Two toy chains want a palm-sized mechanical beetle for school-age children: a six-legged scarab robot that scurries across the floor, bangs into things and carries on. There's no remote and no app, just a switch. We'd make about 300,000 a year. It has to walk on its legs, at 0.4 m/s or better on a hard floor, and run roughly straight. If it lands on its back it should get up by itself within ten seconds, nine times out of ten, because a toy that lies there waving is a returned toy.

With the legs at full stretch it must stay within 75 mm long, 95 mm wide and 50 mm high, and it can't weigh more than 30 g with its cells in. Plan the electrics for 4.5 V and 0.45 W when walking. Parents must be able to change the cells, but children must not get at them without a tool, so work to IEC 62115 there. It will live indoors, hit skirting boards at full speed and fall off tables.

You know what we are: a moulder of small plastic parts that wants a product of its own. Our tools can take one side core per piece and no more. Assembly is by hand at benches, with simple jigs, so nothing may need setting by eye or adjusting afterwards.

---

## What the floor asks of a 23 g beetle

I design for 23 g, a weight of 0.023 × 9.81 = 0.23 N. Four cases size the parts:

- **Running.** With friction of 0.8 under soft feet, the floor can hold back at most 0.8 × 0.23 = 0.18 N.
- **One leg jammed.** The whole stall torque goes into that leg.
- **On its back.** Gears, pins and motor hang from whatever lies over them.
- **Walls and falls.** Loose pieces must be caught, and the jaws must stand direct hits.

0.45 W at 4.5 V is 100 mA, which suits a 6 × 14 mm coreless motor at 24,000 rpm and 0.12 mN m.

## Choices that fix the layout

| Question | Taken | Rejected | Why it loses |
|---|---|---|---|
| 4.5 V supply | three LR44 cells, 5.7 g | three AAA cells | about 34 g, over the 30 g limit on their own |
| Leg motion | crank and slotted lever, with a ramp | rocker on a fixed pivot | no lift and equal strokes, so the return undoes the push |
| Reduction | crown gear and spur gears | worm | at about 35 % efficiency it gives 0.12 × 19.4 × 0.35 = 0.8 mN m; 1.1 is needed |
| Motor | lengthwise | upright | can and shaft end at 14 + 14 + 4.5 = 32.5 mm, above a back at about 29.5 |
| Getting up | tall spikes on driven legs | bare knees | knees at 27.7 mm lie below the back, so the legs would wave in the air |

## Legs that reach, push and lift

Each leg's eye rides on a crank pin with 2.5 mm throw. Its slot slides on a fixed pin, 6.6 mm outboard of the crank at the middle legs and 6.3 mm at the others. While the crank pin runs round the inboard side the foot pushes backward. That takes 360 − 2 × acos(2.5/6.6) = 225° of the turn, and the return takes 135°. As the push lasts more than half a turn, two tripods half a turn apart always overlap.

A middle foot sweeps about 19 mm in 30 ms, or 0.63 m/s. The swept end legs give about 0.56 m/s forward, so some scuffing is built in.

For the lift, the leg's root climbs 0.5 mm over 6.8 mm. This ramp runs between a crowned sill on the deck and a crowned shoe in the frame, with 0.12 mm play at each. As the leg slides out it rocks, and the foot rises by 2.3 mm.

The two rows of cranks turn against each other, so that both sides push the same way. An idler between neighbouring cranks keeps each row turning together.

Both middle legs carry spikes to 41 mm and the left rear leg one to 38 mm. Upside down, the beetle stands on moving legs.

## One motor, six cranks

The stages are 28/9 at the crown, 28/10 at the transfer gear and 20/9 at the cranks: 19.4 to 1, so the cranks turn at 1,240 rpm. An 11-tooth pinion reverses the right row. All axes are geared together, so there is one torque to check:

- **Needed to slide the feet:** 0.18 N × 0.79 m/s peak speed of a pushing foot / 130 rad/s = 1.1 mN m.
- **Given:** 0.12 × 19.4 × 0.6 = 1.4 mN m rated and 0.4 × 19.4 × 0.6 = 4.7 at stall, assuming 60 % efficiency.
- **Small teeth,** on the transfer gear's 9-tooth pinion at stall: 3.5 mN m / 1.8 mm = 1.9 N. Over 1.7 mm of face, module 0.4 and a form factor of 0.25, that is 11 MPa. The crown's 10-tooth pinion sees 0.4 × 28/9 / 1.5 = 0.83 N over 0.9 mm at module 0.3, or 12 MPa. Acetal yields at about 60 MPa, so both hold, and running loads are only 0.12/0.4 of these.
- **Guide pin,** with one leg jammed in mid-push: 4.7/2.5 = 1.9 N at the crank pin gives 2.6 N here. At 1.1 mm above its boss, a 1.2 mm pin sees 17 MPa. The load rises toward the ends of the stroke, where the crank gains leverage. But 304 yields at about 205 MPa, twelve times that, and so high a load needs a foot jammed within about 0.03 mm of its turning point, less than the leg bends.

The driven gears run in plain bores, with 0.08 mm play and silicone grease. Cranks run on 2.7 mm posts, idlers and reversing pinion on 2.0 mm posts, and crown and transfer gear on 1.0 mm steel axles.

## A body in layers

From below: battery door at 6 mm, belly, deck from 13 to 17.6 mm, frame, then shell. The deck carries the whole mechanism, so one moulding sets every gear centre. A gear cover holds gears and leg pins down and catches the motor. Three screws from below clamp belly, deck and frame.

The door hooks in with two toes and closes with a captive screw. With it off, the cells stand 2.9 mm out of their wells, enough for a fingernail. Plus and minus marks show each cell's way round.

## Pieces, materials and tools

At 300,000 a year, moulds and dies are justified throughout.

| Pieces | Material and process | What that asks of the shape |
|---|---|---|
| Shell | PC, injection moulded | wall 1.15 mm measured upright, thicker at the neck shield |
| Frame, two mandibles | ABS, injection moulded, painted | leg windows open at the lower edge; cemented faces masked |
| Deck, belly, battery door | clear ABS, injection moulded | all hollows open up or down; floor windows over the lead hooks |
| Gear cover | ABS, injection moulded | pegs and saddles drawn from one side |
| Six legs, four shapes | PC, injection moulded | one side core for eye and slot |
| Six feet, two sizes | TPE, injection moulded | plain tapered socket |
| All gears | acetal, injection moulded | gates kept off the running faces |
| Leg pins | C10C steel, cold headed, nickel plated | knurled shank, shoulder and head |
| Guide pins, axles | stainless steel 304 wire | knurled where they stand in the deck |
| Four contacts | stainless spring steel 301, stamped, nickel plated | fingers bent from flat strips |
| Board | FR4 | stands between two switch pins |

The left front and right rear legs are the same moulding. Motor, slide switch, cells, foam pad and six screws are bought.

## Leads kept away from the teeth

Four 0.5 mm leads meet at the board. The motor's two drop through a slot at the nose, run under the deck through three hooks with the black supply lead, and rise at the tail. The red supply lead goes round the tail. The supply leads are soldered to loose terminals before staking, so no iron heats the deck's pegs.

## Bench order and service

1. Press the pins into the deck and stake the contacts.
2. Fit switch with board, then motor with pinion, and solder the leads to the board.
3. Set the cranks. A pin through each crank's timing hole into the deck holds its angle until the idlers are in.
4. Add idlers, reversing pinion, transfer gear and crown, and draw the timing pins.
5. Lay on the legs with their feet, press in the leg pins and screw on the gear cover.
6. Cement mandibles and shell to the frame, fit frame and belly, and drive three screws.
7. Put in the cells and close the door.

The housing opens again with three screws. The shell stays on the frame, and pressed leg pins are not meant to come out.

## Check against the brief

| Target | Verdict |
|---|---|
| 75 × 95 × 50 mm | met: 64 × 83 × 41 standing, about 65 × 86 × 43 at the ends of leg travel |
| 30 g with cells | met: 23 g |
| 4.5 V, 0.45 W | met at the cells' nominal voltage and the motor's rated load |
| 0.4 m/s | to be tested; the feet sweep at 0.56 to 0.63 m/s before slip |
| Roughly straight | to be tested; the cranks of a tripod agree only to the nearest tooth, within 7.2° |
| Rights itself 9 times in 10 | missed by estimate: about two in three, to be tested; before release the height, place and slant of the spikes must be worked out by trial, within the 50 − 43 = 7 mm of height still free, until beetles laid on their backs get up within ten seconds, nine times in ten; the model doesn't have those spikes yet |
| IEC 62115 cell access | designed for it, with tool, captive screw and marks; to be tested |
| Walls and falls | to be tested; I estimate 13 N on the jaws, whose tenons stop on the end walls of their sockets. Against a wall the feet slip at 1.1 mN m, far below the 4.7 at stall, so the legs run on; whether the beetle turns away isn't shown, and if trials say no, the jaws need another shape |
| One side core per piece | met; only the legs use one |
| Nothing set by eye | met for the cranks, by the timing holes; the motor pinion has no stop on its shaft and needs a 0.9 mm spacer against the can, a jig not drawn yet |
| 300,000 a year | not shown: the processes suit it, but tool capacity is not costed; cavities and bench hours must be worked out |

Weak spots still open:

- **Returning feet skim the floor.** The sill's play alone lets a stretched middle foot sag 0.12 × 31.3/4.1 = 0.9 mm, and play at eye and crank uses up the rest of the lift. I estimate a loss of 2 to 6 % of the speed. The ramp must climb more than 0.5 mm, or the play shrink, until the feet clear.
- **Cell life.** 110 mAh at 100 mA is an hour on paper. Button cells give less at that drain, and the beetle slows as they sag. The speed may fall by 1 − 0.4/0.56 = 29 % at most, before slip. Their voltage at 100 mA must be measured; if it costs more speed than that, cells or gear ratio must change.

design.py (build123d, millimetres) builds the pieces and their assembly, and ends with product, the parts list, where each made piece names the folder of its shop programs. Its other words: bodies: what moves as one, the first standing still; joins: how the copies of a body hold; joints: a tree, each at 0 in the pose drawn; loops: pins that close a linkage; couples: gears, screws, belts and cables; cables: drawn only; order: each copy with the way it comes from, and how far; show: about six seconds of the product at work; along: threaded on before the wire is fixed; yearly: how many are made in a year; spec: the ratings, loads, sizes and flows of such a product; turn: leaves its place by turning; drives: what moves each axis. Part 1 of 2:

FILE: design.py
"""Scarab: a six-legged toy beetle. One motor turns six crank gears, and each swings a slotted leg about a fixed pin.

x points forward, y to the beetle's left, z up. The crown gear's axis is the origin.
"""
import functools
import math

from build123d import *


# ---- Heights above the floor
WALL, PLATE = 0.9, 1.0  # of frame and belly; of door, deck and gear cover
DRAFT = 1
PLAY = 0.15  # between moulded pieces, which hold 0.1
BELLY_Z = 6.0  # underside of the battery door
DOOR_Z = BELLY_Z + PLATE  # the cells stand on it
DECK_Z = 13.0  # belly against deck
FLOOR_Z = DECK_Z + PLATE
GEAR_Z = 14.2
GEAR_WIDTH = 2.9
GEAR_TOP = GEAR_Z + GEAR_WIDTH
EYE_Z = GEAR_TOP + 0.3  # the legs' eyes lie on the cranks' bosses
SEAM_Z = 17.6  # deck against frame
ROOT_Z = 17.9  # underside of the leg roots, beyond their ramps
WINDOW_Z, LINTEL_Z = 17.1, 20.4  # the legs' windows
WING_Z = 20.2  # the gear cover's wings, 0.2 over the leg pins all round their orbits
COVER_Z = 20.8  # its spine, over motor, crown and board
COVER_TOP = COVER_Z + PLATE

# ---- Gears: module, teeth, profile shift
CRANK = (0.4, 20, 0.5)
REAR_IDLER = (0.4, 18, 0.5)
FRONT_IDLER = (0.4, 16, 0.5)
PINION = (0.4, 9, 0.2)  # on the transfer gear
REVERSER = (0.4, 11, 0.2)
TRANSFER_WHEEL = (0.3, 28, -0.1)
CROWN_PINION = (0.3, 10, 0.25)
MOTOR_PINION = (0.3, 9, 0.25)
PRESSURE_ANGLE = 20
ADDENDUM, DEDENDUM = 1.05, 1.35  # modules; every spur mesh keeps a contact ratio over 1.1 with its bores' play taken up
BACKLASH = 0.02  # off each tooth
CROWN_TEETH = 28
CROWN_TOOTH = [(4.1, 0.18, 0.6), (4.8, 0.08, 0.9)]  # inner and outer end: radius, width at tip, width at root
CROWN_TIP, CROWN_ROOT = 1.15, 1.9  # above the motor's axis
CROWN_DROP, CROWN_LIFT = 0.05, 0.1  # its end play, to the pedestal and to the gear cover
CROWN_R = 4.9
CROWN_DISC = 0.9
IDLER_TOP, HUB_RISE = 16.8, 0.3  # the hubs of idlers and reversing pinion stand above their teeth and gates
WHEEL_Z = IDLER_TOP + 0.3
WHEEL_TOP = WHEEL_Z + 0.9  # of the transfer wheel, 0.55 under the crown's teeth
PINION_Z = 14.8  # the transfer gear stands on a pedestal
RUNNING = 0.08  # every gear's bore over its post or axle
CRANK_POST_D, POST_D, POST_ROOT_R, POST_LEAD_IN = 2.7, 2.0, 0.3, 0.15
CRANK_PAD, IDLER_PAD = (3.5, 7.0), (2.7, 3.7)  # rings that the gears run on, clear of the posts' fillets
CRANK_BOSS_D, IDLER_HUB_D, REVERSER_HUB_D, CROWN_HUB_D, CROWN_COLLAR_D, MOTOR_HUB_D = 2.6, 4.0, 3.2, 2.8, 3.9, 2.6
AXLE_D, AXLE_POINT, KNURL_GRIP = 1.0, 0.1, 0.01  # axles and guide pins are knurled where they stand in the deck
PEDESTAL_D = 2.4
THROW, PIN_LAG = 2.5, 1.3  # the crank pin stands so many degrees behind a tooth, which sets left and right half a turn apart
TIMING_HOLE = 1.0  # in each crank, and under it in the deck: a pin through both holds the crank until the idlers are in
CRANK_BOSS_OUT = 3.65  # the pin's boss ends at this radius
DIMPLE_D, DIMPLE = 1.4, 0.35  # sinks a gate's stub under a running face
CRANK_GATE, TRANSFER_GATE = (0, THROW), (0, 1.8)

# ---- Axes of the left side; the right side mirrors them
SIDES = {"right": -1, "left": 1}
CRANK_AT = {"rear": (-13.9, 7.2), "middle": (1.5, 10.3), "front": (16.6, 9.1)}
IDLER_AT = {"rear": (-5.9, 7.2), "front": (9.0, 9.1)}
TRANSFER_AT = (-5.55, 1.55)
REVERSER_AT = (-8.25, -1.6)  # on the right side only
GUIDE_OUT = {"rear": 6.3, "middle": 6.6, "front": 6.3}  # guide pin, outboard of its crank
GUIDE_D, GUIDE_Z, GUIDE_LENGTH, GUIDE_BOSS_R = 1.2, 13.7, 6, 1.5  # each stands 3.9 deep in a boss of full height
AXLES = {"Crown axle": ((0, 0), 15.4, 6, IDLER_TOP),  # place, foot, length, top of its pedestal
         "Transfer axle": (TRANSFER_AT, 13.4, 8, PINION_Z)}
CAP_D = 3.0  # on the gear cover, over the two axles
PHASE = 155  # of the left rear crank's pin
TIMING = {(side, row): way * (PHASE + 180 * ((side == "right") != (row == "middle"))) for side, way in SIDES.items() for row in CRANK_AT}

# ---- Housing, as the left half from nose to tail
OUTLINE = [(27.9, 0), (27.2, 3.1), (25.4, 8.0), (23.2, 9.9), (22.2, 14.1), (20.6, 15.2), (12.8, 17.2), (10.8, 14.2),
           (7.8, 14.2), (6.1, 17.7), (-2.8, 17.5), (-3.9, 13.7), (-6.8, 13.1), (-8.4, 16.1), (-19.8, 11.3),
           (-20.1, 9.1), (-26.1, 7.0), (-24.4, 3.8)]
UNDERCUTS, UNDERCUT_SLOPE = [(-22, -6.8, 13.2), (-5, 9.3, 15.4), (9.3, 24, 14.2)], 40  # each bay's underside: from x, to x, outside y
BAYS = [((22.2, 14.1), (12.8, 17.2)), ((6.1, 17.7), (-2.8, 17.5)), ((-8.4, 16.1), (-19.8, 11.3))]
BAY_EAVE, BAY_SLOPE = 21.7, 48  # each leg bay has a sloping roof
NOSE_EAVE, NOSE_SLOPE = 18.6, 72
WINDOWS = {"rear": (-18.3, -9.6), "middle": (-2.0, 5.1), "front": (13.2, 20.3)}
# Each root's ramp runs between a crowned sill on the guide pin's boss and a crowned shoe under the lintel, which the paint leaves bare.
SHOE, SHOE_R, TRACK_PLAY = (3.6, 2.0), 2.5, 0.12
LEDGE_Z = 22.5
BROW = [(23.2, 0), (23.6, 1.6), (25.7, 2.0), (24.0, 4.9), (19.6, 7.4), (19.2, 20), (-30, 20)]  # the dome ends here
# Openings in the frame's dome; the dark gear cover shows through them as the beetle's spots.
SPOTS = [[(0, 11.2), (2.6, 7.2), (6.5, 7.4), (8.2, 9.6), (7.0, 11.8), (4.3, 12.1)],
         [(-1.4, 13.3), (-0.8, 12.4), (4.8, 13.3), (4.6, 14.5), (1.2, 14.5)],
         [(12.2, 9.1), (12.6, 6.5), (14.0, 5.6), (17.9, 7.7), (17.6, 10.2), (13.3, 10.5)],
         [(15.6, 3.9), (16.6, 2.3), (19.6, 1.0), (21.5, 2.5), (20.4, 4.4), (17.7, 5.4)],
         [(12.7, 13.0), (13.1, 11.7), (17.8, 11.4), (17.6, 12.6), (15.6, 13.2)],
         [(5.2, 3.6), (7.8, 2.4), (11.6, 3.2), (10.6, 6.4), (8.2, 6.2)],
         [(-13.5, 6.6), (-7.0, 5.6), (-0.4, 6.1), (-1.5, 7.9), (-6.1, 9.7), (-11.2, 8.9)],
         [(-7.3, 1.8), (-4.5, 0.7), (1.4, 1.0), (2.8, 3.0), (-2.8, 3.9)],
         [(-16.4, 2.0), (-11.8, 1.4), (-8.0, 3.9), (-12.4, 4.8)]]
MIDDLE_SPOTS = [[(17.0, 0), (14.3, 2.0), (13.2, 0)], [(11.9, 1.2), (9.6, 1.6)]]
SCREWS_AT = [(25.1, 0), (-20.7, 6.15), (-20.7, -6.15)]
SCREW = (1.4, 8)
SCREW_SEAT_Z = 12.1
PILOT, CLEAR_HOLE, HEAD_ROOM = 1.05, 1.6, 3.0  # for housing and cover screws
BOSS_D, DECK_BOSS_D, BOSS_Z = 2.8, 3.5, 16.2  # the frame's bosses reach down into the deck and locate it
PEG_D, PEG_Z, PEG_SHOULDER_D = 1.8, 20.8, 2.8
PEG_SHOULDERS = [LEDGE_Z, 22.8, 22.8]  # the shell stands on three pegs
HOLD_DOWN_X, HOLD_DOWN_D = -16.5, 1.6  # a peg in the dome keeps the gear cover's tail down
OVER_BACK = 28  # higher than the back is at any peg

# ---- Shell. Rows of its back: x, height on the centre line, fall 18 mm to the side
BACK = [(-31, 21.6, 5.2), (-14, 27.3, 5.6), (1, 29.1, 5.7), (14, 28.5, 5.1), (23, 26.0, 4.1), (35, 19.4, 3.5)]
BACK_GAUGE, BACK_HALF = 18, 21
SHELL_WALL = 1.15  # measured upright
FRAME_SINK, FRAME_WALL = 1.4, 1.0  # the frame's dome under the shell's top, and its wall, measured upright
SHELL_SIDE = [(20.0, 14.7), (14.9, 16.2), (8.3, 16.9), (0, 16.4), (-8.3, 14.8), (-18.3, 10.7), (-25.5, 6.2)]
SHELL_TAIL = [(-25.5, 4.4), (-22.3, 2.1), (-21.0, 0)]
SHELL_TAIL_TIP = (-26.1, 5.3)
SHELL_HEAD = [(29.2, 0), (28.6, 2.2), (30.0, 3.3), (28.0, 8.6), (25.2, 14.3), (23.8, 14.6), (23.0, 9.7)]
SHELL_NOTCH = [(21.9, 8.8), (21.0, 9.7), (20.8, 13.6)]
SEAM = [(10.3, 0), (8.3, 17.5)]  # behind the neck shield
SCUTELLUM = [(4.0, 0), (6.6, 2.9), (10.1, 4.8)]
MARGIN = [(20.2, 12.9), (0.5, 14.0), (-20.5, 5.4)]  # a groove inside each side
SEAM_WIDTH, SEAM_DEPTH = 0.7, 0.2
SHIELD_FRONT = [(24.0, 0), (21.9, 9.4)]
SHIELD_RISE, SHIELD_RIDGE = 0.2, 0.5

# ---- Mandible, about the point where its tenon enters the frame; x out of the wall, y along it
MANDIBLE_AT, MANDIBLE_TURN = (26.15, 6.0), 20
MANDIBLE_TOP, MANDIBLE_TIP = 21.4, 13.6
MANDIBLE_OUTER = [(3.3, MANDIBLE_TOP), (1.1, 17.3), (-2.4, MANDIBLE_TIP)]
MANDIBLE_TOOTH = [(-1.5, 17.6), (-2.3, 18.0), (-1.6, 18.9), (-1.4, MANDIBLE_TOP)]
MANDIBLE_INNER = [(-3.4, MANDIBLE_TIP), (-3.8, 14.2), (-2.3, 16.0)]
MANDIBLE_BACK = [(0.1, MANDIBLE_TOP + 0.1), (1.3, 17.6), (3.3, MANDIBLE_TIP - 0.1)]
MANDIBLE_FRONT = [(4.6, MANDIBLE_TIP - 0.1), (3.2, 17.6), (1.7, MANDIBLE_TOP + 0.1)]
MANDIBLE_BEVEL = (0.9, 0.6, 0.3)  # on its outer front edge, from top to tip
TENON_WIDTH, TENON_TOP, TENON_DEPTH = 2.4, 21.2, 3.0  # cemented on its flanks, top and end in a socket behind the wall
TENON_LEAN = 3  # its flanks narrow upward, and the frame's mould shuts off on that slope
MORTISE = (TENON_DEPTH + 0.1, TENON_WIDTH + PLAY, TENON_TOP + 0.1)  # depth, width at its open underside, and roof

# ---- Legs: x outward from the crank pin, y toward the side that the blade sweeps to, z from the floor
ROOT_WIDTH, ROOT_THICK, ROOT_DRAFT, ROOT_END_R = 4.2, 1.9, 0.04, 2.15
RAMP_FROM, RAMP_TO = 2.4, 9.2  # the root climbs from its eye, so that the foot rises 2.3 mm as the leg slides out for its return
RAMP = (ROOT_Z - EYE_Z) / (RAMP_TO - RAMP_FROM)
PIVOT_Z = EYE_Z + ROOT_THICK / 2 - RAMP * RAMP_FROM  # where the ramp's middle line meets the pin
EYE_RELIEF = 0.15  # the eye's inner half is cocked, and rocks between boss and head
LEG_HOLE = 1.9
SLOT_FROM, SLOT_TO, SLOT_WIDTH = 2.3, 10.7, 1.35
PIN_D, PIN_LENGTH, PIN_POINT = 1.7, 5.0, 0.15
PIN_SHANK_D, PIN_HOLE = 1.3, 1.27  # knurled
PIN_JOURNAL = ROOT_THICK + EYE_RELIEF + PLAY  # its shoulder seats on the crank and leaves the leg room to rock
PIN_HEAD_D, PIN_HEAD, PIN_HEAD_R = 3.3, 0.4, 0.25
PIN_Z = EYE_Z + PIN_JOURNAL  # under the head
SWEPT_ROOT = 11.2
RIDGE = [(15.2, -2.9, 27.7), (22.6, 3.3, 15.6), (26.9, 8.4, 3)]  # the blade's leading edge
HEEL = [(15.7, -5.1, 27.7), (24.1, 1.5, 15.6), (27.7, 6.7, 3)]  # its trailing edge
# Rows of the blade: height, depth along x, skew of its flanks, step in its trailing flank
BLADE = [(18.2, 2.7, 0.65, 0), (15.3, 3.6, 0.7, 0), (11.0, 3.2, 0.65, 0), (10.6, 2.7, 0.65, 0.2)]
ANKLE = (7, 2.2, 0.6, 0.1)
CROTCH = (21.3, 17.5, 0)  # where thigh and blade part: height, x of the inner face, and its draft
KNEE = [(21.3, 13.2, 0), (22.7, 14.4, 0.1), (25.2, 14.4, 0.1), (27.5, 14.3, 0.1)]
KNEE_SKEW = 0.15
SPUR = [(16.3, -1.0, 26.6), (18.6, -0.8, 26.6), (19.0, -4.2, 26.6), (16.6, -3.9, 26.6)]  # foot of the rear spike
SPUR_NECK = [(16.7, -1.05, 27.4), (18.9, -0.85, 27.4), (19.3, -3.4, 27.4), (17.0, -3.6, 27.4)]
SPUR_TIP = [(21.4, -1.7, 37.7), (22.6, -1.5, 37.7), (22.9, -3.1, 37.7), (21.7, -3.2, 37.7)]
TIP_EDGE = 0.25  # knees and spikes end blunt
SWEPT_TOE, SWEPT_LEAN, SWEPT_HEADING, SWEPT_TWIST = (27.3, 8.3), 20, 55, -27
MIDDLE_ROOT = 12.8
THIGH = [(13.7, ROOT_Z), (23.8, 25.7), (26.0, 20.8), (25.7, 16.3), (26.9, 14.6), (29.7, 16.7), (27.8, 23.6), (26.6, 31.0), (18.0, 24.3)]
THIGH_FLANK = [(13.7, 17.95), (23.8, 25.9), (26.2, 20.8), (25.9, 16.4), (26.9, 15.2), (29.1, 17.0), (27.2, 23.5), (25.6, 29.5), (18.2, 24.1)]
THIGH_BEVEL = 0.5  # from the outline to the flank
SPIKE = [(24.0, 17.9, 20.5, 1.8), (27.0, 20.0, 24.6, 1.75), (30.0, 21.6, 26.3, 1.65), (35.5, 24.0, 26.6, 1.45), (40.75, 26.0, 27.3, 1.25)]
SHIN = [(17.0, 26.1, 29.5, 1.7), (9.0, 28.3, 31.3, 1.55)]  # height, inner and outer face, half width
SHIN_BEVEL = 0.35  # along the edges of shin and spike
MIDDLE_TOE, MIDDLE_LEAN = (31.3, 0), 10
FOOT_HEIGHT, FOOT_TAPER = 3.0, 0.2
FOOT = {"swept": (2.2, 2.2), "middle": (2.2, 3.0)}
TANG = [(3.1, 0.1), (2.7, 0.5), (2.0, 0.52), (1.7, 0.42), (1.0, 0.62)]  # barbed: height over the sole, inside the foot's outline
SOCKET = [(FOOT_HEIGHT, 0.3), (2.7, 0.6), (0.9, 0.65)]  # 0.1 a side tighter, 0.2 at the barb

# ---- Motor, switch and board
MOTOR_D, MOTOR_LENGTH, MOTOR_X, MOTOR_Z = 6, 14, 6.7, 17.4
SHAFT_D, SHAFT_OUT, SHAFT_BORE = 0.8, 4.5, 0.77
MOTOR_PINION_WIDTH, MOTOR_PINION_HUB, MOTOR_PINION_OUT = 1.2, 0.7, 2.8  # the hub, with its gate, ends 0.9 from the can
SADDLES_X, SADDLE_HALF = (8.4, 19.0), 4.0
MOTOR_PAD, MOTOR_PAD_X, PAD_RECESS = (6, 4, 1), 12.6, 0.25  # foam, squeezed by 35 %, keeps the can seated and from turning
STOP_GAP = 0.1  # from motor, switch or gear cover to the rib or peg that stops it
COVER_SCREWS_AT, COVER_SCREW = [(5.4, 4.1), (5.4, -4.1)], (1.4, 5)
COVER = [(21.9, 3.0), (21.0, 5.0), (21.0, 11.6), (19.0, 13.6), (14.0, 13.8), (10.6, 12.5), (7.0, 12.6), (5.0, 15.0), (-1.8, 15.0),
         (-3.0, 12.2), (-7.6, 11.6), (-13.4, 11.9), (-18.4, 9.8), (-18.2, 3.8), (-21.2, 3.5)]
SPINE = [(23.0, 2.0), (9.2, 2.8), (6.6, 5.8), (-2.0, 5.4), (-5.2, 2.8), (-23.0, 2.2)]  # the room under it
KEEPER_D, KEEPER_OUT = 1.8, 1.1  # pegs that keep the idlers down
SMALL_KEEPER_D, TRANSFER_KEEPER, REVERSER_KEEPER = 1.4, (-3.0, 0), (-0.9, -1.0)  # from their gears' axes; the transfer wheel's bears between its dimple and its teeth
SLIDE_SWITCH_L = 8.5  # body length along the travel
SLIDE_SWITCH_W = 3.7  # body width
SLIDE_SWITCH_H = 3.5  # body height, along the lever
SLIDE_SWITCH_TURN = 0  # 0: lever up from the board, 90: lever level with the board
SLIDE_SWITCH_MID = 1.75  # height of the body's middle above the board
SLIDE_SWITCH_LEVER = 3  # how far the lever stands out
SLIDE_SWITCH_LEVER_X = 2  # lever size along the travel
SLIDE_SWITCH_LEVER_Y = 1.5  # lever size across
SLIDE_SWITCH_TRAVEL = 2  # travel from one position to the next
SLIDE_SWITCH_WAYS = 2  # positions
SLIDE_SWITCH_PINS = [[-2.5, 0], [0, 0], [2.5, 0]]  # pins' places on the board, x and y
SLIDE_SWITCH_PEGS = []  # x of the frame's solder legs, if it has them
SLIDE_SWITCH_PIN = 0.6  # pin width
SWITCH_X, SWITCH_Z = -19.7, FLOOR_Z + SLIDE_SWITCH_W / 2  # the face with the pins; the lever points out of the tail
SWITCH_PITCH = SLIDE_SWITCH_PINS[2][0]
SWITCH_STOP, SWITCH_STOP_Y = (1.6, 1.0, 1.4), 3.7  # two ribs take a finger's push on the lever
BOARD = (8.0, 6.2, 1.6)
BOARD_AT = (SWITCH_X + STOP_GAP + BOARD[0], -(SWITCH_PITCH + BOARD[2]) / 2, FLOOR_Z)  # on edge, between two of the switch's pins
# Lands along the top of its left face, where an iron reaches them
BOARD_PADS = {name: (1.3 + 1.8 * k, 5.1) for k, name in enumerate(("motor plus", "motor minus", "supply minus", "supply plus"))}
LEAD_D, LEAD_PITCH = 0.5, 0.55  # 32 AWG
# The leads run under the deck, away from all teeth: down a slot at the nose, through three hooks, up a slot at the tail
NOSE_SLOT, TAIL_SLOT, LEAD_SLOT = (22.4, 2.9), (-18.35, 2.5), (2.3, 1.3)
HOOKS_X, HOOK_Y, HOOK_Z = (11.9, -3.3, -9.1), 8.0, 12.0  # face of the stem, top of the arm
HOOK_WIDTH, HOOK_REACH, HOOK_THICK = 1.2, 1.7, 0.95

# ---- Belly and cells
BELLY_TOP = [(27.7, 0), (26.9, 3.0), (21.4, 13.0), (12.4, 14.1), (-3.0, 13.4), (-14.0, 12.4), (-24.0, 6.9)]
BELLY_BOTTOM = [(21.6, 0), (20.9, 1.6), (17.4, 6.8), (11.0, 6.8), (-2.0, 6.5), (-12.3, 6.5), (-20.7, 2.4)]
BELLY_RIM = 0.8
# The door is a ribbed tray, sunk in the belly, with two toes at its nose and a screw at its tail: it opens only with a tool (IEC 62115).
DOOR = [(22.4, 1.9), (18.4, 8.4), (-12.6, 8.15), (-21.4, 2.3)]
BELLY_EDGE_Z, RIB, RIB_Z, DOOR_PLAY = 8.3, 1.15, 9.8, 0.1  # the door's rib ends so far under the roof of its recess
RECESS_Z = RIB_Z + DOOR_PLAY  # the cells stand out of their wells from here, and a nail tips them out
BAY_FLOOR_Z = RECESS_Z + PLATE
TOE_Y, TOE_REACH, TOE_STEM = (2.8, 5.0), 1.1, 1.6
DOOR_SCREW_AT, DOOR_SCREW, DOOR_SCREW_HEAD = (-18.55, 0), (1.7, 6), (2.8, 0.5)
# Undone, the screw backs 1.6 into the door's boss and stays behind the land; its last turns swing the tail out, as far as the toes need.
DOOR_SCREW_NECK, DOOR_SWING = (1.2, 2.4), 3
DOOR_HOLE, DOOR_LAND, DOOR_PILOT = 1.4, 0.8, 1.3
DOOR_BOSS_D, DOOR_BOSS_Z = 3.7, 8.9  # here the door's boss meets the belly's
CELL_D, CELL_HEIGHT, CELL_CAP_D = 11.6, 5.4, 9.0  # IEC LR44, largest size; the smallest is 11.25 x 5.0
CELLS_X = (-10.8, 1.4, 13.6)
WELL_D, WAIST = 11.9, 4.2
CELL_Y = (WELL_D - CELL_D) / 2  # the tongues push the cells against the wells' left walls
CHEEK, CHEEK_Z = (3.0, 1.4), 8.4  # those walls reach down past the tongues
POLARITY = (4.0, 0.8, 0.08)  # a plus in the door under each cell and a minus in the deck over it, as toy standards ask
STRIP, STRIP_BEND_R = 0.12, 0.75  # contacts
STRIP_Y, STRIP_WIDTH = -9.0, 2.4
STRIP_PEG_D, STRIP_HOLE, STRIP_PEG_X, PLUS_PEG_X = 1.4, 1.5, 4.0, -3.0
STAKE_D, STAKE = 2.2, 0.35  # the pegs' heads, formed hot over the strips
STRIP_STOP_D, STRIP_STOP_LENGTH = 1.0, 0.5  # a second peg keeps each terminal from turning
# Fingers: width, each bend with the straight after it, and the degrees by which the root is bent further than it sits
TONGUE = (1.5, [(72, 2.7), (65, 1.2)], -17)  # on the can, which is plus: 0.45 mm and 0.5 N on the smallest cell, 0.85 N on the largest
LEAF = (2.0, [(4.7, 7.2), (-20, 0.8)], 11)  # on the cap, which is minus: 0.35 to 0.5 N
LEAF_X = 2.7
PRESS = 0.12  # the tongue stands so far into the can's room, and the leaf as far into the cap's
SOLDER_TAG = 7.0  # from the cell's centre to the end of the minus terminal

UP = (Align.CENTER, Align.CENTER, Align.MIN)
DOWN = (Align.CENTER, Align.CENTER, Align.MAX)


# ---- Outlines and bodies that several pieces use
def whole(half):
    """A left half from nose to tail and its mirror image, counter-clockwise."""
    return [*half, *[(x, -y) for x, y in reversed(half) if y]]


def both(x, y):
    return [(x, -y), (x, y)]


def plate(x, y, length, width):
    """The corners of a rectangle about x, y."""
    return [(x + i * length / 2, y + j * width / 2) for i, j in ((1, -1), (1, 1), (-1, 1), (-1, -1))]


def inset(points, by):
    """A counter-clockwise polygon with each side moved inward."""
    moved = []
    for a, b, c in zip(points[-1:] + points[:-1], points, points[1:] + points[:1]):
        first, second = (Vector(p[1] - q[1], q[0] - p[0]).normalized() for p, q in ((a, b), (b, c)))
        corner = Vector(b) + (first + second) * (by / (1 + first.dot(second)))
        moved.append((corner.X, corner.Y))
    return moved


def section(points, z=None):
    return Face(Wire.make_polygon([p if z is None else (*p, z) for p in points]))


def bridge(start, end):
    """A ruled solid that joins two polygons corner to corner."""
    sides = [[Edge.make_line(a, b) for a, b in zip(ring, ring[1:] + ring[:1])] for ring in (start, end)]
    return Solid(Shell([section(start), section(end), *[Face.make_surface_from_curves(a, b) for a, b in zip(*sides)]]))


def drafted(points, start, end):
    """A prism that narrows from start to end."""
    narrow = inset(points, abs(end - start) * math.tan(math.radians(DRAFT)))
    return Solid.make_loft([section(points, start).wire(), section(narrow, end).wire()], ruled=True)


def post(d, start, end):
    """A round post that is d across at its end and widens toward its start."""
    height = abs(end - start)
    plane = Plane((0, 0, start), z_dir=(0, 0, end - start))
    return Solid.make_cone(d / 2 + height * math.tan(math.radians(0.6)), d / 2, height, plane)


def back(sink=0.0, ridge=0.0):
    """All that lies under the beetle's back, lowered by sink; ridge creases it along the middle."""
    wires = []
    for x, top, fall in BACK:
        z, drop = top - sink, fall * (BACK_HALF / BACK_GAUGE) ** 2
        left, right = (x, BACK_HALF, z - drop), (x, -BACK_HALF, z - drop)
        if ridge:
            arch = [Edge.make_bezier(end, (x, end[1] / 2, z), (x, 0, z + ridge)) for end in (left, right)]
        else:
            arch = [Edge.make_bezier(left, (x, 0, z + drop), right)]
        wires.append(Wire([*arch, *Wire.make_polygon([right, (x, -BACK_HALF, 0), (x, BACK_HALF, 0), left], close=False).edges()]))
    return Solid.make_loft(wires)


def roof(a, b, eave, slope, wall):
    """What a sloping roof over the wall from a to b takes away."""
    along = (Vector(b) - Vector(a)).normalized()
    out = Vector(along.Y, -along.X)
    normal = out * math.sin(math.radians(slope)) + Vector(0, 0, math.cos(math.radians(slope)))
    middle = (Vector(*a, eave) + Vector(*b, eave)) / 2 - normal * wall
    length = math.dist(a, b) + 4
    return Solid.make_box(length, 14, 5, Plane(middle, x_dir=along, z_dir=normal)).moved(
        Pos(-along * (length / 2) - normal.cross(along) * 7))


@functools.cache
def frame_body(share):
    """The frame's outside (0), the room in it (1), or a body between the two."""
    wall = WALL * share
    with BuildPart() as body:
        add(drafted(inset(whole(OUTLINE), wall), SEAM_Z, 31))
        add(back(FRAME_SINK + FRAME_WALL * share), mode=Mode.INTERSECT)
        for a, b, eave, slope in [*[(*bay, BAY_EAVE, BAY_SLOPE) for bay in BAYS], (*OUTLINE[:2], NOSE_EAVE, NOSE_SLOPE)]:
            cut = roof(a, b, eave, slope, wall)
            add([cut, cut.mirror(Plane.XZ)], mode=Mode.SUBTRACT)
        ledge = Solid.make_box(25, 38, 8, Plane((10, -19, LEDGE_Z - wall)))
        add(ledge - drafted(inset(whole(BROW), wall), LEDGE_Z - 1, 31), mode=Mode.SUBTRACT)
    return body.part


def windows(bottom, top):
    return [Solid.make_box(x1 - x0, 9.5, top - bottom, Plane((x0, side * 15.2 - 4.75, bottom)))
            for x0, x1 in WINDOWS.values() for side in SIDES.values()]


def guide_at(side, row):
    x, y = CRANK_AT[row]
    return x, SIDES[side] * (y + GUIDE_OUT[row])


def crowned(crest, back_z):
    """A bar along x from back_z to a round face, whose crest lies at this height."""
    way, half = math.copysign(1, crest - back_z), GUIDE_BOSS_R + 0.1
    edge = crest - way * (SHOE_R - math.sqrt(SHOE_R**2 - half**2))
    with BuildPart(mode=Mode.PRIVATE) as bar:
        with BuildSketch(Plane.YZ):
            with BuildLine():
                ThreePointArc((-half, edge), (0, crest), (half, edge))
                Polyline((half, edge), (half, back_z), (-half, back_z), (-half, edge))
            make_face()
        extrude(amount=SHOE[0], both=True)
    return bar.part


def boss_tie(x, y, start, end, width):
    """A rib from a screw's boss to the nearest wall."""
    corners = plate(x, y + math.copysign(1.7, y), width, 3.4) if y else plate(x + 1.7, 0, 3.4, width)
    return drafted(corners, start, end)


def mandible_place(side):
    return Location((MANDIBLE_AT[0], side * MANDIBLE_AT[1], 0), (0, 0, side * MANDIBLE_TURN))


def mortises():
    depth, width, top = MORTISE
    lean, draft = ((top - SEAM_Z) * math.tan(math.radians(angle)) for angle in (TENON_LEAN, DRAFT))
    notch = lofted((plate(lean, 0, 2 * (depth + lean), width), SEAM_Z), (plate(0, 0, 2 * (depth - draft), width - 2 * lean), top))
    return [mandible_place(side) * notch for side in SIDES.values()]


def mandible_sockets():
    """The cheeks and the end wall round each mortise. They hang from the frame's ledge, and above it run into the nose's boss."""
    depth, width, _ = MORTISE
    draft = (OVER_BACK - SEAM_Z) * math.tan(math.radians(DRAFT))
    plan = inset(plate(-depth / 2, 0, depth, width), -WALL - draft)
    block, tie = drafted(plan, OVER_BACK, SEAM_Z), drafted(plan, OVER_BACK, LEDGE_Z - WALL)
    return [mandible_place(side) * (block + Pos(0, -side * WALL) * tie) & frame_body(0.5) for side in SIDES.values()]


def gear_outline(module, teeth, shift):
    """Involute teeth, the first on +x."""
    angle = math.radians(PRESSURE_ANGLE)
    pitch = module * teeth / 2
    base, tip, root = pitch * math.cos(angle), pitch + module * (ADDENDUM + shift), pitch - module * (DEDENDUM - shift)
    thickness = module * (math.pi / 2 + 2 * shift * math.tan(angle)) - BACKLASH

    def half(r):
        pressure = math.acos(min(base / r, 1))
        return thickness / 2 / pitch + math.tan(angle) - angle - math.tan(pressure) + pressure

    def at(r, turn):
        return Vector(r * math.cos(turn), r * math.sin(turn))

    low = max(base, root)
    radii = [low, (low + tip) / 2, tip]
    tooth = [Edge.make_three_point_arc(*[at(r, way * half(r)) for r in radii]) for way in (-1, 1)]
    tooth.append(Edge.make_three_point_arc(at(tip, -half(tip)), at(tip, 0), at(tip, half(tip))))
    step = 2 * math.pi / teeth
    tooth.append(Edge.make_three_point_arc(at(root, half(low)), at(root, step / 2), at(root, step - half(low))))
    if root < base:
        tooth += [Edge.make_line(at(root, way * half(low)), at(low, way * half(low))) for way in (-1, 1)]
    return Face(Wire([edge.rotate(Axis.Z, 360 * k / teeth) for k in range(teeth) for edge in tooth]))


def teeth_of(gear, start, end):
    return Solid.extrude(gear_outline(*gear).moved(Pos(0, 0, start)), (0, 0, end - start))


# ---- Shell, frame and mandibles
def make_shell():
    with BuildSketch() as outline:
        with BuildLine():
            Polyline(*SHELL_HEAD)
            ThreePointArc(SHELL_HEAD[-1], *SHELL_NOTCH[:2])
            Polyline(*SHELL_NOTCH[1:], SHELL_SIDE[0])
            Spline(*SHELL_SIDE)
            ThreePointArc(SHELL_SIDE[-1], SHELL_TAIL_TIP, SHELL_TAIL[0])
            ThreePointArc(*SHELL_TAIL)
            mirror(about=Plane.XZ)
        make_face()
        corners = [SHELL_HEAD[k] for k in (1, 2, 4, 5)] + [SHELL_NOTCH[2], SHELL_SIDE[0]]
        fillet([v for v in outline.vertices() if any(math.dist((v.X, abs(v.Y)), c) < 0.01 for c in corners)], 0.5)
    (seam_x, _), (seam_end, seam_y) = SEAM
    (front_x, _), (front_end, front_y) = SHIELD_FRONT
    with BuildSketch() as shield:
        with BuildLine():
            ThreePointArc((seam_end, -seam_y), (seam_x, 0), (seam_end, seam_y))
            ThreePointArc((front_end, -front_y), (front_x, 0), (front_end, front_y))
            for side in SIDES.values():
                Polyline((seam_end, side * seam_y), (front_end, side * seam_y), (front_end, side * front_y))
        make_face()
    with BuildSketch() as seams:
        SlotArc(Edge.make_three_point_arc((seam_end, -seam_y), (seam_x, 0), (seam_end, seam_y)), SEAM_WIDTH)
        for side in SIDES.values():
            for groove in (SCUTELLUM, MARGIN):
                SlotArc(Edge.make_three_point_arc(*[(x, side * y) for x, y in groove]), SEAM_WIDTH - 0.1)
        with Locations((SCUTELLUM[0][0], 0)):
            Rectangle(30, SEAM_WIDTH, align=(Align.MAX, Align.CENTER))
    tall = (0, 0, 35)
    under = back(SHELL_WALL)
    with BuildPart() as shell:
        add(back())
        add(back(-SHIELD_RISE, SHIELD_RIDGE) & Solid.extrude(shield.face().moved(Pos(0, 0, 15)), tall))
        add(Solid.extrude(seams.face().moved(Pos(0, 0, 18)), tall) - back(SEAM_DEPTH), mode=Mode.SUBTRACT)
        add(Solid.extrude(outline.face().moved(Pos(0, 0, 15)), tall), mode=Mode.INTERSECT)
        add(under, mode=Mode.SUBTRACT)
        for at, shoulder in zip(SCREWS_AT, PEG_SHOULDERS):
            add(Pos(at) * post(PEG_SHOULDER_D - 0.1, OVER_BACK, shoulder) & back(SHELL_WALL / 2))
            with Locations((*at, shoulder)):
                Cylinder(PEG_D / 2, shoulder - PEG_Z - 0.1, align=DOWN)
        chamfer(shell.faces().sort_by(Axis.Z)[:3].edges(), 0.2)
    return shell.part


def make_frame():
    with BuildPart() as frame:
        add(frame_body(0))
        add(frame_body(1), mode=Mode.SUBTRACT)
        for (x, y), shoulder in zip(SCREWS_AT, PEG_SHOULDERS):
            with BuildPart(mode=Mode.PRIVATE) as boss:
                with Locations((x, y)):
                    add(post(BOSS_D + 0.1, OVER_BACK, BOSS_Z))
                    add(post(PEG_SHOULDER_D + 2, OVER_BACK, shoulder - WALL))
                add(boss_tie(x, y, OVER_BACK, SEAM_Z, 2.6))
            add(boss.part & frame_body(0.5))
            add(Pos(x, y) * post(BOSS_D, SEAM_Z, BOSS_Z))
            with Locations((x, y)):
                add(post(PEG_SHOULDER_D + 0.1, OVER_BACK, shoulder), mode=Mode.SUBTRACT)
                add(post(PILOT, BOSS_Z, PEG_Z), mode=Mode.SUBTRACT)
            with Locations((x, y, PEG_Z)):
                Cylinder((PEG_D + PLAY) / 2, 4, align=UP, mode=Mode.SUBTRACT)
        add(Pos(HOLD_DOWN_X, 0) * post(HOLD_DOWN_D, OVER_BACK, COVER_TOP + STOP_GAP) & frame_body(0.5))
        add(windows(SEAM_Z, LINTEL_Z), mode=Mode.SUBTRACT)
        for side, row in TIMING:
            crest = track_z(row) + ROOT_THICK / 2 + TRACK_PLAY
            shoe = crowned(crest, OVER_BACK) & drafted(plate(0, 0, *SHOE), OVER_BACK, crest - 1)
            add(Pos(guide_at(side, row)) * shoe & frame_body(0))
        add(mandible_sockets())
        add(mortises(), mode=Mode.SUBTRACT)
        spots = [[(x, side * y) for x, y in spot] for spot in SPOTS for side in SIDES.values()] + [whole(s) for s in MIDDLE_SPOTS]
        extrude([section(spot, LEDGE_Z - 1) for spot in spots], amount=10, dir=(0, 0, 1), mode=Mode.SUBTRACT)
    return frame.part


def make_left_mandible():
    with BuildPart() as mandible:
        with BuildSketch(Plane.YZ) as face:
            with BuildLine():
                ThreePointArc(*MANDIBLE_OUTER)
                Polyline(MANDIBLE_OUTER[-1], *MANDIBLE_INNER[:2])
                ThreePointArc(*MANDIBLE_INNER[1:], MANDIBLE_TOOTH[0])
                Polyline(*MANDIBLE_TOOTH, MANDIBLE_OUTER[0])
            make_face()
            fillet(face.vertices().sort_by(Axis.Y)[:3], 0.4)
        extrude(amount=6)
        with BuildSketch(Plane.XZ):
            with BuildLine():
                ThreePointArc(*MANDIBLE_BACK)
                Line(MANDIBLE_BACK[-1], MANDIBLE_FRONT[0])
                ThreePointArc(*MANDIBLE_FRONT)
                Line(MANDIBLE_FRONT[-1], MANDIBLE_BACK[0])
            make_face()
        extrude(amount=5, both=True, mode=Mode.INTERSECT)
        edge = [(on_curve([(x, 0, z) for x, z in MANDIBLE_FRONT], z).X, y, z) for y, z in MANDIBLE_OUTER]
        loft([section([(x + 1, y - size - 1), (x + 1, y + 1), (x - size - 1, y + 1)], z) for (x, y, z), size in zip(edge, MANDIBLE_BEVEL)],
             mode=Mode.SUBTRACT)
        with BuildSketch(Plane.YZ.offset(1.7)):
            with Locations((0, (SEAM_Z + 0.05 + TENON_TOP) / 2)):
                Trapezoid(TENON_WIDTH, TENON_TOP - SEAM_Z - 0.05, 90 - TENON_LEAN)
        extrude(amount=-1.7 - TENON_DEPTH, taper=0.5)
    return mandible.part


def make_right_mandible():
    with BuildPart() as mandible:
        add(mirror(make_left_mandible(), Plane.XZ, mode=Mode.PRIVATE))
    return mandible.part


# ---- Deck, gear cover, belly and door
def strip_pegs():
    return [(CELLS_X[0] + PLUS_PEG_X, STRIP_Y), *[(x + STRIP_PEG_X, STRIP_Y) for x in CELLS_X], *[(x - STRIP_PEG_X, STRIP_Y) for x in CELLS_X[1:]]]


def strip_stops():
    """Behind the plus terminal's tongue, and in front of the minus terminal's tag."""
    aside = (STRIP_WIDTH + STRIP_STOP_D + 0.1) / 2
    return [(CELLS_X[0], STRIP_Y - aside), (CELLS_X[2] + SOLDER_TAG - STRIP_STOP_D / 2, STRIP_Y + aside)]


def motor_room(play, rise=0.0):
    return Solid.make_cylinder(MOTOR_D / 2 + play, MOTOR_LENGTH, Plane((MOTOR_X, 0, MOTOR_Z + rise), z_dir=(1, 0, 0)))


def undercuts(wall=0.0):
    """What the sloping undersides of the leg bays take away."""
    slope = math.radians(UNDERCUT_SLOPE)
    rows = [(-1 / math.tan(slope), DECK_Z - 1), (8, DECK_Z - 1), (8, DECK_Z + 8 * math.tan(slope))]
    return [Solid.extrude(section([(x0, side * (y - wall / math.sin(slope) + out), z) for out, z in rows]), (x1 - x0, 0, 0))
            for x0, x1, y in UNDERCUTS for side in SIDES.values()]


def deck_room(share=1.0):
    """The room in the deck (1), or a body that ends part of the way through its wall."""
    wall = PLATE * share
    return drafted(inset(whole(OUTLINE), wall), SEAM_Z, DECK_Z + wall).cut(*undercuts(wall))


def lever_slot():
    width = SLIDE_SWITCH_LEVER_X + SLIDE_SWITCH_TRAVEL + 1
    return Solid.make_box(2, width, 3.5, Plane((SWITCH_X - SLIDE_SWITCH_H - 1.5, -width / 2, SWITCH_Z - SLIDE_SWITCH_LEVER_Y / 2 - 0.5)))


def gear_post(d, top, pad):
    """A post with a fillet at its root and a lead-in, and round it the ring that its gear runs on."""
    with BuildPart(mode=Mode.PRIVATE) as seat:
        with Locations((0, 0, FLOOR_Z)):
            Cylinder(pad[1] / 2, GEAR_Z - FLOOR_Z, align=UP)
            Cylinder(pad[0] / 2, GEAR_Z - FLOOR_Z, align=UP, mode=Mode.SUBTRACT)
            Cylinder(pad[1] / 2, PLATE / 2, align=DOWN)
            Cylinder(d / 2, top - FLOOR_Z, align=UP)
        fillet(seat.edges().filter_by(GeomType.CIRCLE).group_by(SortBy.RADIUS)[0].sort_by(Axis.Z)[0], POST_ROOT_R)
        chamfer(seat.edges().sort_by(Axis.Z)[-1], POST_LEAD_IN)
    return seat.part


def hook_windows():
    """Over each hook's arm, for the core that forms it."""
    return [drafted(plate(x, HOOK_Y + HOOK_REACH / 2 + 0.05, HOOK_WIDTH + 0.3, HOOK_REACH + 0.2), FLOOR_Z, HOOK_Z) for x in HOOKS_X]


def moulded_deck():
    """The deck before the contacts' pegs are staked."""
    guides = [(guide_at(*leg), GUIDE_D, GUIDE_Z) for leg in TIMING]
    axles = [(at, AXLE_D, foot) for at, foot, _, _ in AXLES.values()]
    with BuildPart() as deck:
        add(drafted(whole(OUTLINE), SEAM_Z, DECK_Z))
        add([deck_room(), *undercuts(), lever_slot(), *windows(WINDOW_Z, SEAM_Z)], mode=Mode.SUBTRACT)
        for side, row in TIMING:
            place, sill = Pos(guide_at(side, row)), track_z(row) - ROOT_THICK / 2 - TRACK_PLAY
            add(place * post(2 * GUIDE_BOSS_R - 0.1, WINDOW_Z, DECK_Z))
            add(place * (post(2 * GUIDE_BOSS_R, DECK_Z, sill) & crowned(sill, DECK_Z)) & (deck_room(0.5) + windows(WINDOW_Z, LINTEL_Z)))
        with Locations(*[at for x, y in CRANK_AT.values() for at in both(x, y)]):
            add(gear_post(CRANK_POST_D, GEAR_TOP, CRANK_PAD))
        with Locations(REVERSER_AT, *[at for x, y in IDLER_AT.values() for at in both(x, y)]):
            add(gear_post(POST_D, IDLER_TOP, IDLER_PAD))
        for at, _, _, top in AXLES.values():
            add(Pos(at) * post(PEDESTAL_D, FLOOR_Z, top))
        for at in SCREWS_AT:
            add(Pos(at) * post(DECK_BOSS_D, FLOOR_Z, BOSS_Z))
            add(boss_tie(*at, FLOOR_Z, BOSS_Z, DECK_BOSS_D - 0.5) & deck_room(0.5))
        with Locations(*COVER_SCREWS_AT):
            add(post(BOSS_D, FLOOR_Z, COVER_Z))
        # Saddles and end stops of the motor, and the stops in front of the switch
        with BuildPart(mode=Mode.PRIVATE) as cradle:
            for x in SADDLES_X:
                add(drafted(plate(x, 0, PLATE, 2 * SADDLE_HALF), FLOOR_Z, MOTOR_Z))
            for x in (MOTOR_X - STOP_GAP - PLATE / 2, MOTOR_X + MOTOR_LENGTH + STOP_GAP + PLATE / 2):
                add(drafted(plate(x, 0, PLATE, 3), FLOOR_Z, MOTOR_Z - 1.7))
            add(motor_room(0.05, rise=0.05), mode=Mode.SUBTRACT)
        add(cradle.part)
        for x, y in both(SWITCH_X + STOP_GAP + SWITCH_STOP[0] / 2, SWITCH_STOP_Y):
            add(drafted(plate(x, y, *SWITCH_STOP[:2]), FLOOR_Z, FLOOR_Z + SWITCH_STOP[2]))
        # Underneath: pegs for the contacts, hooks for the leads, and the minus signs
        with Locations(*[(*at, DECK_Z) for at in strip_pegs()]):
            Cylinder(STRIP_PEG_D / 2, STRIP + STAKE * (STAKE_D / STRIP_PEG_D) ** 2, align=DOWN)
        with Locations(*strip_stops()):
            add(post(STRIP_STOP_D, DECK_Z, DECK_Z - STRIP_STOP_LENGTH))
        for x in HOOKS_X:
            add(drafted(plate(x, HOOK_Y + (HOOK_REACH - HOOK_THICK) / 2, HOOK_WIDTH, HOOK_REACH + HOOK_THICK), DECK_Z, HOOK_Z - HOOK_THICK))
        add(hook_windows(), mode=Mode.SUBTRACT)
        with Locations(*[(x - LEAF_X / 2, 0, DECK_Z) for x in CELLS_X]):
            Box(*POLARITY, align=UP, mode=Mode.SUBTRACT)
        # Holes
        with Locations(*SCREWS_AT):
            add(post(CLEAR_HOLE, SEAM_Z, DECK_Z), mode=Mode.SUBTRACT)
        with Locations(*COVER_SCREWS_AT):
            add(post(PILOT, COVER_Z, COVER_Z - COVER_SCREW[1] - 0.2), mode=Mode.SUBTRACT)
        for at, d, foot in guides + axles:
            with Locations((*at, foot)):
                Cylinder((d - KNURL_GRIP) / 2, GUIDE_LENGTH, align=UP, mode=Mode.SUBTRACT)
        with Locations(*[(*at, top) for at, _, _, top in AXLES.values()]):
            Cone(AXLE_D / 2 - AXLE_POINT, AXLE_D / 2 + AXLE_POINT, 2 * AXLE_POINT, align=DOWN, mode=Mode.SUBTRACT)
        with Locations(*[gear_place(f"{side} {row} crank") * Pos(-THROW, 0, GEAR_Z) for side, row in TIMING]):
            Cylinder(TIMING_HOLE / 2, GEAR_Z - DECK_Z, align=DOWN, mode=Mode.SUBTRACT)
        with Locations((*NOSE_SLOT, DECK_Z), (*TAIL_SLOT, DECK_Z)):
            Box(*LEAD_SLOT, PLATE, align=UP, mode=Mode.SUBTRACT)
    return deck.part


def make_deck():
    with BuildPart() as deck:
        add(moulded_deck())
        with Locations(*[(*at, DECK_Z - STRIP) for at in strip_pegs()]):
            Cylinder(STRIP_PEG_D / 2, PLATE, align=DOWN, mode=Mode.SUBTRACT)
            Cylinder(STAKE_D / 2, STAKE, align=DOWN)
    return deck.part


def make_gear_cover():
    length, width, _ = MOTOR_PAD
    with BuildPart() as cover:
        extrude(section(inset(whole(SPINE), -WALL), WING_Z), amount=COVER_TOP - WING_Z, dir=(0, 0, 1))
        extrude(section(whole(COVER), WING_Z), amount=COVER_TOP - WING_Z, dir=(0, 0, 1), mode=Mode.INTERSECT)
        extrude(section(whole(COVER), WING_Z), amount=PLATE, dir=(0, 0, 1))
        extrude(section(whole(SPINE), WING_Z), amount=COVER_Z - WING_Z, dir=(0, 0, 1), mode=Mode.SUBTRACT)
        with Locations((MOTOR_PAD_X, 0, COVER_Z)):
            Box(length + 2 * PLATE, width + 2 * PLATE, PLATE + PAD_RECESS, align=UP)
            Box(length + 0.4, width + 0.4, PAD_RECESS, align=UP, mode=Mode.SUBTRACT)
        with BuildPart(mode=Mode.PRIVATE) as saddles:  # they catch the motor in a fall
            for x in SADDLES_X:
                add(drafted(plate(x, 0, PLATE, 2 * SADDLE_HALF), COVER_Z, MOTOR_Z + 0.6))
            add(motor_room(PLAY), mode=Mode.SUBTRACT)
        add(saddles.part)
        with Locations(*[at for x, y in IDLER_AT.values() for at in both(x, y + KEEPER_OUT)]):
            add(post(KEEPER_D, WING_Z, IDLER_TOP + PLAY))
        for at, aside, top in ((TRANSFER_AT, TRANSFER_KEEPER, WHEEL_TOP), (REVERSER_AT, REVERSER_KEEPER, IDLER_TOP)):
            add(Pos(at) * Pos(aside) * post(SMALL_KEEPER_D, COVER_Z, top + PLAY))
        add(drafted(plate(SWITCH_X - 0.8, 0, 1.2, 6), COVER_Z, FLOOR_Z + SLIDE_SWITCH_W + PLAY))  # keeps the switch down
        with Locations(*[(*at, COVER_Z) for at, _, _, _ in AXLES.values()]):
            add(post(CAP_D, 0, 2 * PLATE))
            Cylinder((AXLE_D + RUNNING) / 2, PLATE, align=UP, mode=Mode.SUBTRACT)
            Cone((AXLE_D + RUNNING) / 2 + PLAY, (AXLE_D + RUNNING) / 2, PLAY, align=UP, mode=Mode.SUBTRACT)
        with Locations(*[(*at, COVER_Z) for at in COVER_SCREWS_AT]):
            Cylinder(CLEAR_HOLE / 2, PLATE, align=UP, mode=Mode.SUBTRACT)
    return cover.part


def belly_outline(z):
    share = (z - BELLY_Z) / (DECK_Z - BELLY_RIM - BELLY_Z)
    return whole([(x0 + (x1 - x0) * share, y0 + (y1 - y0) * share) for (x0, y0), (x1, y1) in zip(BELLY_BOTTOM, BELLY_TOP)])


def lofted(*levels):
    return Solid.make_loft([section(*level).wire() for level in levels], ruled=True)


def hull():
    rim = belly_outline(DECK_Z - BELLY_RIM)
    return lofted((belly_outline(BELLY_Z), BELLY_Z), (rim, DECK_Z - BELLY_RIM), (rim, DECK_Z))


def belly_room():
    rim = inset(belly_outline(DECK_Z - BELLY_RIM), WALL + 0.3)
    return lofted((inset(belly_outline(BAY_FLOOR_Z), 1.6), BAY_FLOOR_Z), (rim, DECK_Z - BELLY_RIM + 0.3), (rim, DECK_Z))


def toe_plans(behind, ahead, wider=0.0):
    """At each toe, a strip from so far behind the door's slanting edge to so far ahead of it."""
    (x0, y0), (x1, y1) = DOOR[:2]
    near, far = TOE_Y[0] - wider, TOE_Y[1] + wider
    left = [(x0 + (x1 - x0) * (y - y0) / (y1 - y0) + out, y) for y, out in ((near, -behind), (near, ahead), (far, ahead), (far, -behind))]
    return [left, [(x, -y) for x, y in reversed(left)]]

def belly_openings():
    """What opens downward: the cells' wells, which run into each other, the toes' ways, the screws' seats and the door screw's pilot."""
    wells = [Pos(x, 0) * post(WELL_D - 0.05, DOOR_Z, DECK_Z) for x in CELLS_X]
    waists = drafted(plate(CELLS_X[1], 0, CELLS_X[2] - CELLS_X[0], WAIST), DOOR_Z, DECK_Z)
    ways = [drafted(plan, RIB_Z - PLATE, RIB_Z + PLATE + 2 * DOOR_PLAY) for plan in toe_plans(4.5, PLAY, 0.2)]
    seats = [Pos(at) * hole for at in SCREWS_AT for hole in (post(HEAD_ROOM, BELLY_Z, SCREW_SEAT_Z), post(CLEAR_HOLE, SCREW_SEAT_Z, DECK_Z))]
    return [*wells, waists, *ways, *seats, Pos(DOOR_SCREW_AT) * post(DOOR_PILOT, DOOR_BOSS_Z, DECK_Z)]


def belly_pockets():
    """What opens upward: the room over the toes' ledges, and the slots that the tongues reach down through."""
    ledges = [drafted(plan, BAY_FLOOR_Z + 0.5, RIB_Z - DOOR_PLAY) for plan in toe_plans(0.3, TOE_REACH + 0.2, 0.2)]
    return [*ledges, *[drafted(plate(x, -6.2, TONGUE[0] + 0.6, 2.2), DECK_Z, RIB_Z) for x in CELLS_X]]


def make_belly():
    with BuildPart(mode=Mode.PRIVATE) as inside:
        with Locations(*[(x, 0) for x in CELLS_X]):
            add(post(WELL_D + 2 * WALL, RECESS_Z, DECK_Z))
        with Locations(DOOR_SCREW_AT):
            add(post(DOOR_BOSS_D, RECESS_Z, DECK_Z))
        with Locations(*[(x + LEAF_X - 0.7, -5.5, DECK_Z - PLATE) for x in CELLS_X]):
            Box(LEAF[0] + 2, 5, PLATE, align=UP, mode=Mode.SUBTRACT)
        with Locations(*SCREWS_AT):
            add(post(HEAD_ROOM + 2 * WALL, RECESS_Z, DECK_Z))
    with BuildPart() as belly:
        add(hull())
        split(bisect_by=Plane.XY.offset(BELLY_EDGE_Z))
        add(belly_room() - inside.part, mode=Mode.SUBTRACT)
        add(drafted(inset(whole(DOOR), -PLAY - 0.05), BELLY_EDGE_Z, RECESS_Z), mode=Mode.SUBTRACT)
        for x in CELLS_X:
            add(drafted(plate(x, WELL_D / 2 + WALL - CHEEK[1] / 2, *CHEEK), RECESS_Z, CHEEK_Z))
        add(Pos(DOOR_SCREW_AT) * post(DOOR_PILOT + 2 * WALL, RECESS_Z, DOOR_BOSS_Z))
        add([*belly_openings(), *belly_pockets()], mode=Mode.SUBTRACT)
    return belly.part


def door_room():
    floor = lofted(*[(inset(belly_outline(z), 1.5 * PLATE), z) for z in (DOOR_Z, RIB_Z)])
    return floor & drafted(inset(whole(DOOR), RIB), RIB_Z, DOOR_Z)


def make_battery_door():
    head_d, head = DOOR_SCREW_HEAD
    with BuildPart() as door:
        add(hull())
        add(drafted(whole(DOOR), RIB_Z, BELLY_Z), mode=Mode.INTERSECT)
        add(door_room(), mode=Mode.SUBTRACT)
        for stem, toe in zip(toe_plans(TOE_STEM, -PLATE), toe_plans(TOE_STEM, TOE_REACH)):
            extrude(section(stem, DOOR_Z), amount=RIB_Z - DOOR_Z, dir=(0, 0, 1))
            extrude(section(toe, RIB_Z), amount=PLATE, dir=(0, 0, 1))
        with Locations(DOOR_SCREW_AT):
            add(post(DOOR_BOSS_D, DOOR_Z, DOOR_BOSS_Z))
            add(post(DOOR_SCREW[0] + 0.2, DOOR_BOSS_Z, BELLY_Z + head + DOOR_LAND), mode=Mode.SUBTRACT)
        with Locations(Location((*DOOR_SCREW_AT, BELLY_Z), (180, 0, 0))):
            CounterBoreHole(DOOR_HOLE / 2, head_d / 2 + 0.1, head)
        with Locations(*[(x, 0, DOOR_Z) for x in CELLS_X]):
            for turn in (0, 90):
                Box(*POLARITY, rotation=(0, 0, turn), align=DOWN, mode=Mode.SUBTRACT)
    return door.part


# ---- Legs and feet
def root_section(x, bottom=ROOT_Z, thick=ROOT_THICK):
    half, top = ROOT_WIDTH / 2, bottom + thick
    return [(x, half, top - ROOT_DRAFT), (x, half, bottom + ROOT_DRAFT), (x, 0, bottom),
            (x, -half, bottom + ROOT_DRAFT), (x, -half, top - ROOT_DRAFT), (x, 0, top)]


def leg_root(length):
    """The eye, the ramp, and the level end that the thigh grows from."""
    rows = [(-ROOT_END_R, EYE_Z + EYE_RELIEF), (0, EYE_Z, ROOT_THICK + EYE_RELIEF), (RAMP_FROM, EYE_Z), (RAMP_TO, ROOT_Z), (length, ROOT_Z)]
    with BuildPart(mode=Mode.PRIVATE) as root:
        loft([section(root_section(*row)) for row in rows], ruled=True)
        with BuildSketch():
            with BuildLine():
                half = ROOT_WIDTH / 2
                RadiusArc((0, half), (-half, 0), -ROOT_END_R)
                RadiusArc((-half, 0), (0, -half), -ROOT_END_R)
                Polyline((0, -half), (length, -half), (length, half), (0, half))
            make_face()
        extrude(amount=25, mode=Mode.INTERSECT)
    return root.part


def slot_and_eye():
    with BuildSketch(Plane.XY.offset(EYE_Z - 0.2), mode=Mode.PRIVATE) as holes:
        Circle(LEG_HOLE / 2)
        with Locations(((SLOT_FROM + SLOT_TO) / 2, 0)):
            SlotOverall(SLOT_TO - SLOT_FROM, SLOT_WIDTH)
    return [Solid.extrude(face, (0, 0, ROOT_Z - EYE_Z + ROOT_THICK + 0.4)) for face in holes.sketch.faces()]


def foot_place(kind):
    """The middle of the sole; the foot leans back along the leg and touches the floor with its inner edge."""
    toe, lean, heading, twist = (SWEPT_TOE, SWEPT_LEAN, SWEPT_HEADING, SWEPT_TWIST) if kind == "swept" else (MIDDLE_TOE, MIDDLE_LEAN, 0, 0)
    place = Pos(toe) * Rot(0, 0, heading) * Rot(0, -lean, 0) * Rot(0, 0, twist)
    return Pos(0, 0, -(place * foot_body(kind)).bounding_box().min.Z) * place


def foot_section(kind, height, less):
    length, width = FOOT[kind]
    corners = plate(0, 0, length - 2 * less, width - 2 * less)
    return [(x, y, height) for x, y in corners[2:0:-1] + corners[:1] + corners[3:]]


@functools.cache
def foot_body(kind):
    with BuildPart(mode=Mode.PRIVATE) as body:
        loft([section(foot_section(kind, 0, FOOT_TAPER)), section(foot_section(kind, FOOT_HEIGHT, 0))], ruled=True)
        fillet(body.edges().filter_by(lambda edge: edge.center().Z < FOOT_HEIGHT - 0.1), 0.3)
    return body.part


def tang_sections(kind):
    """From the end of the blade to the tip of the tang that the foot is pressed on."""
    place = foot_place(kind)
    return [[(place * Pos(p)).position for p in foot_section(kind, *row)] for row in TANG]


def foot(kind):
    with BuildPart() as cap:
        add(foot_body(kind))
        loft([section(foot_section(kind, *row)) for row in SOCKET], ruled=True, mode=Mode.SUBTRACT)
    return cap.part


def make_foot():
    return foot("swept")


def make_middle_foot():
    return foot("middle")


def on_curve(points, z):
    """The point at height z of the parabola through three points."""
    return sum((Vector(p) * math.prod((z - q[2]) / (p[2] - q[2]) for q in points if q is not p) for p in points), Vector())


def blade_section(z, depth, skew, step=0):
    """Leading inner, leading outer, trailing outer and trailing inner corner."""
    ridge, heel = on_curve(RIDGE, z), on_curve(HEEL, z)
    heel += (ridge - heel).normalized() * step
    inward = Vector(-1, -skew) * depth
    return [ridge + inward, ridge, heel, heel + inward]


def knee_section(z, inner, draft):
    ridge, heel = on_curve(RIDGE, z), on_curve(HEEL, z)
    inward = Vector(-1, -KNEE_SKEW)
    return [ridge + inward * (ridge.X - inner), ridge, heel, heel + inward * (heel.X - inner - draft)]


def blunt(corners):
    """A bevelled cap on a level section."""
    middle = sum(map(Vector, corners), Vector()) / len(corners)
    return bridge(list(corners), [middle + (Vector(p) - middle) * 0.7 + Vector(0, 0, TIP_EDGE) for p in corners])


def swept_leg(spiked):
    """Root, thigh, a knee or a spike, and the blade with its barb and tang."""
    crotch, knee = knee_section(*CROTCH), [knee_section(*row) for row in KNEE]
    inner, tang = knee[0], tang_sections("swept")
    with BuildPart() as leg:
        add(leg_root(SWEPT_ROOT))
        thigh = [inner[0], crotch[0], (crotch[0] + crotch[3]) / 2, crotch[3], inner[3], (inner[0] + inner[3]) / 2]
        add(bridge(root_section(SWEPT_ROOT), thigh))
        loft([section(s) for s in knee[:2]])
        if spiked:
            loft([section(s) for s in (knee[1], SPUR, SPUR_NECK, SPUR_TIP)], ruled=True)
        else:
            loft([section(s) for s in knee[1:]])
        add(blunt(SPUR_TIP if spiked else knee[-1]))
        add(bridge(crotch, blade_section(*BLADE[0])))
        for upper, lower in zip(BLADE, BLADE[1:]):
            rows = [upper, [(a + b) / 2 for a, b in zip(upper, lower)], lower] if upper[0] - lower[0] > 1 else [upper, lower]
            loft([section(blade_section(*row)) for row in rows])
        loft([section(blade_section(*BLADE[-1])), section(blade_section(*ANKLE)), section(tang[0])])
        loft([section(s) for s in tang], ruled=True)
    return leg.part


def slotted(blank, hand=1):
    with BuildPart() as leg:
        add(blank if hand > 0 else blank.mirror(Plane.XZ))
        add(slot_and_eye(), mode=Mode.SUBTRACT)
    return leg.part


def make_right_front_leg():
    return slotted(swept_leg(False))


def make_swept_leg():
    """Left front and right rear."""
    return slotted(swept_leg(False), -1)


def make_spiked_leg():
    return slotted(swept_leg(True))


def ridged(z, inner, outer, half, ridge=0.1, bevel=SHIN_BEVEL):
    left = [(inner, 0), (inner + ridge, half - bevel), (inner + ridge + bevel, half), (outer - ridge - bevel, half), (outer - ridge, half - bevel), (outer, 0)]
    return [(x, y, z) for x, y in whole(left)]
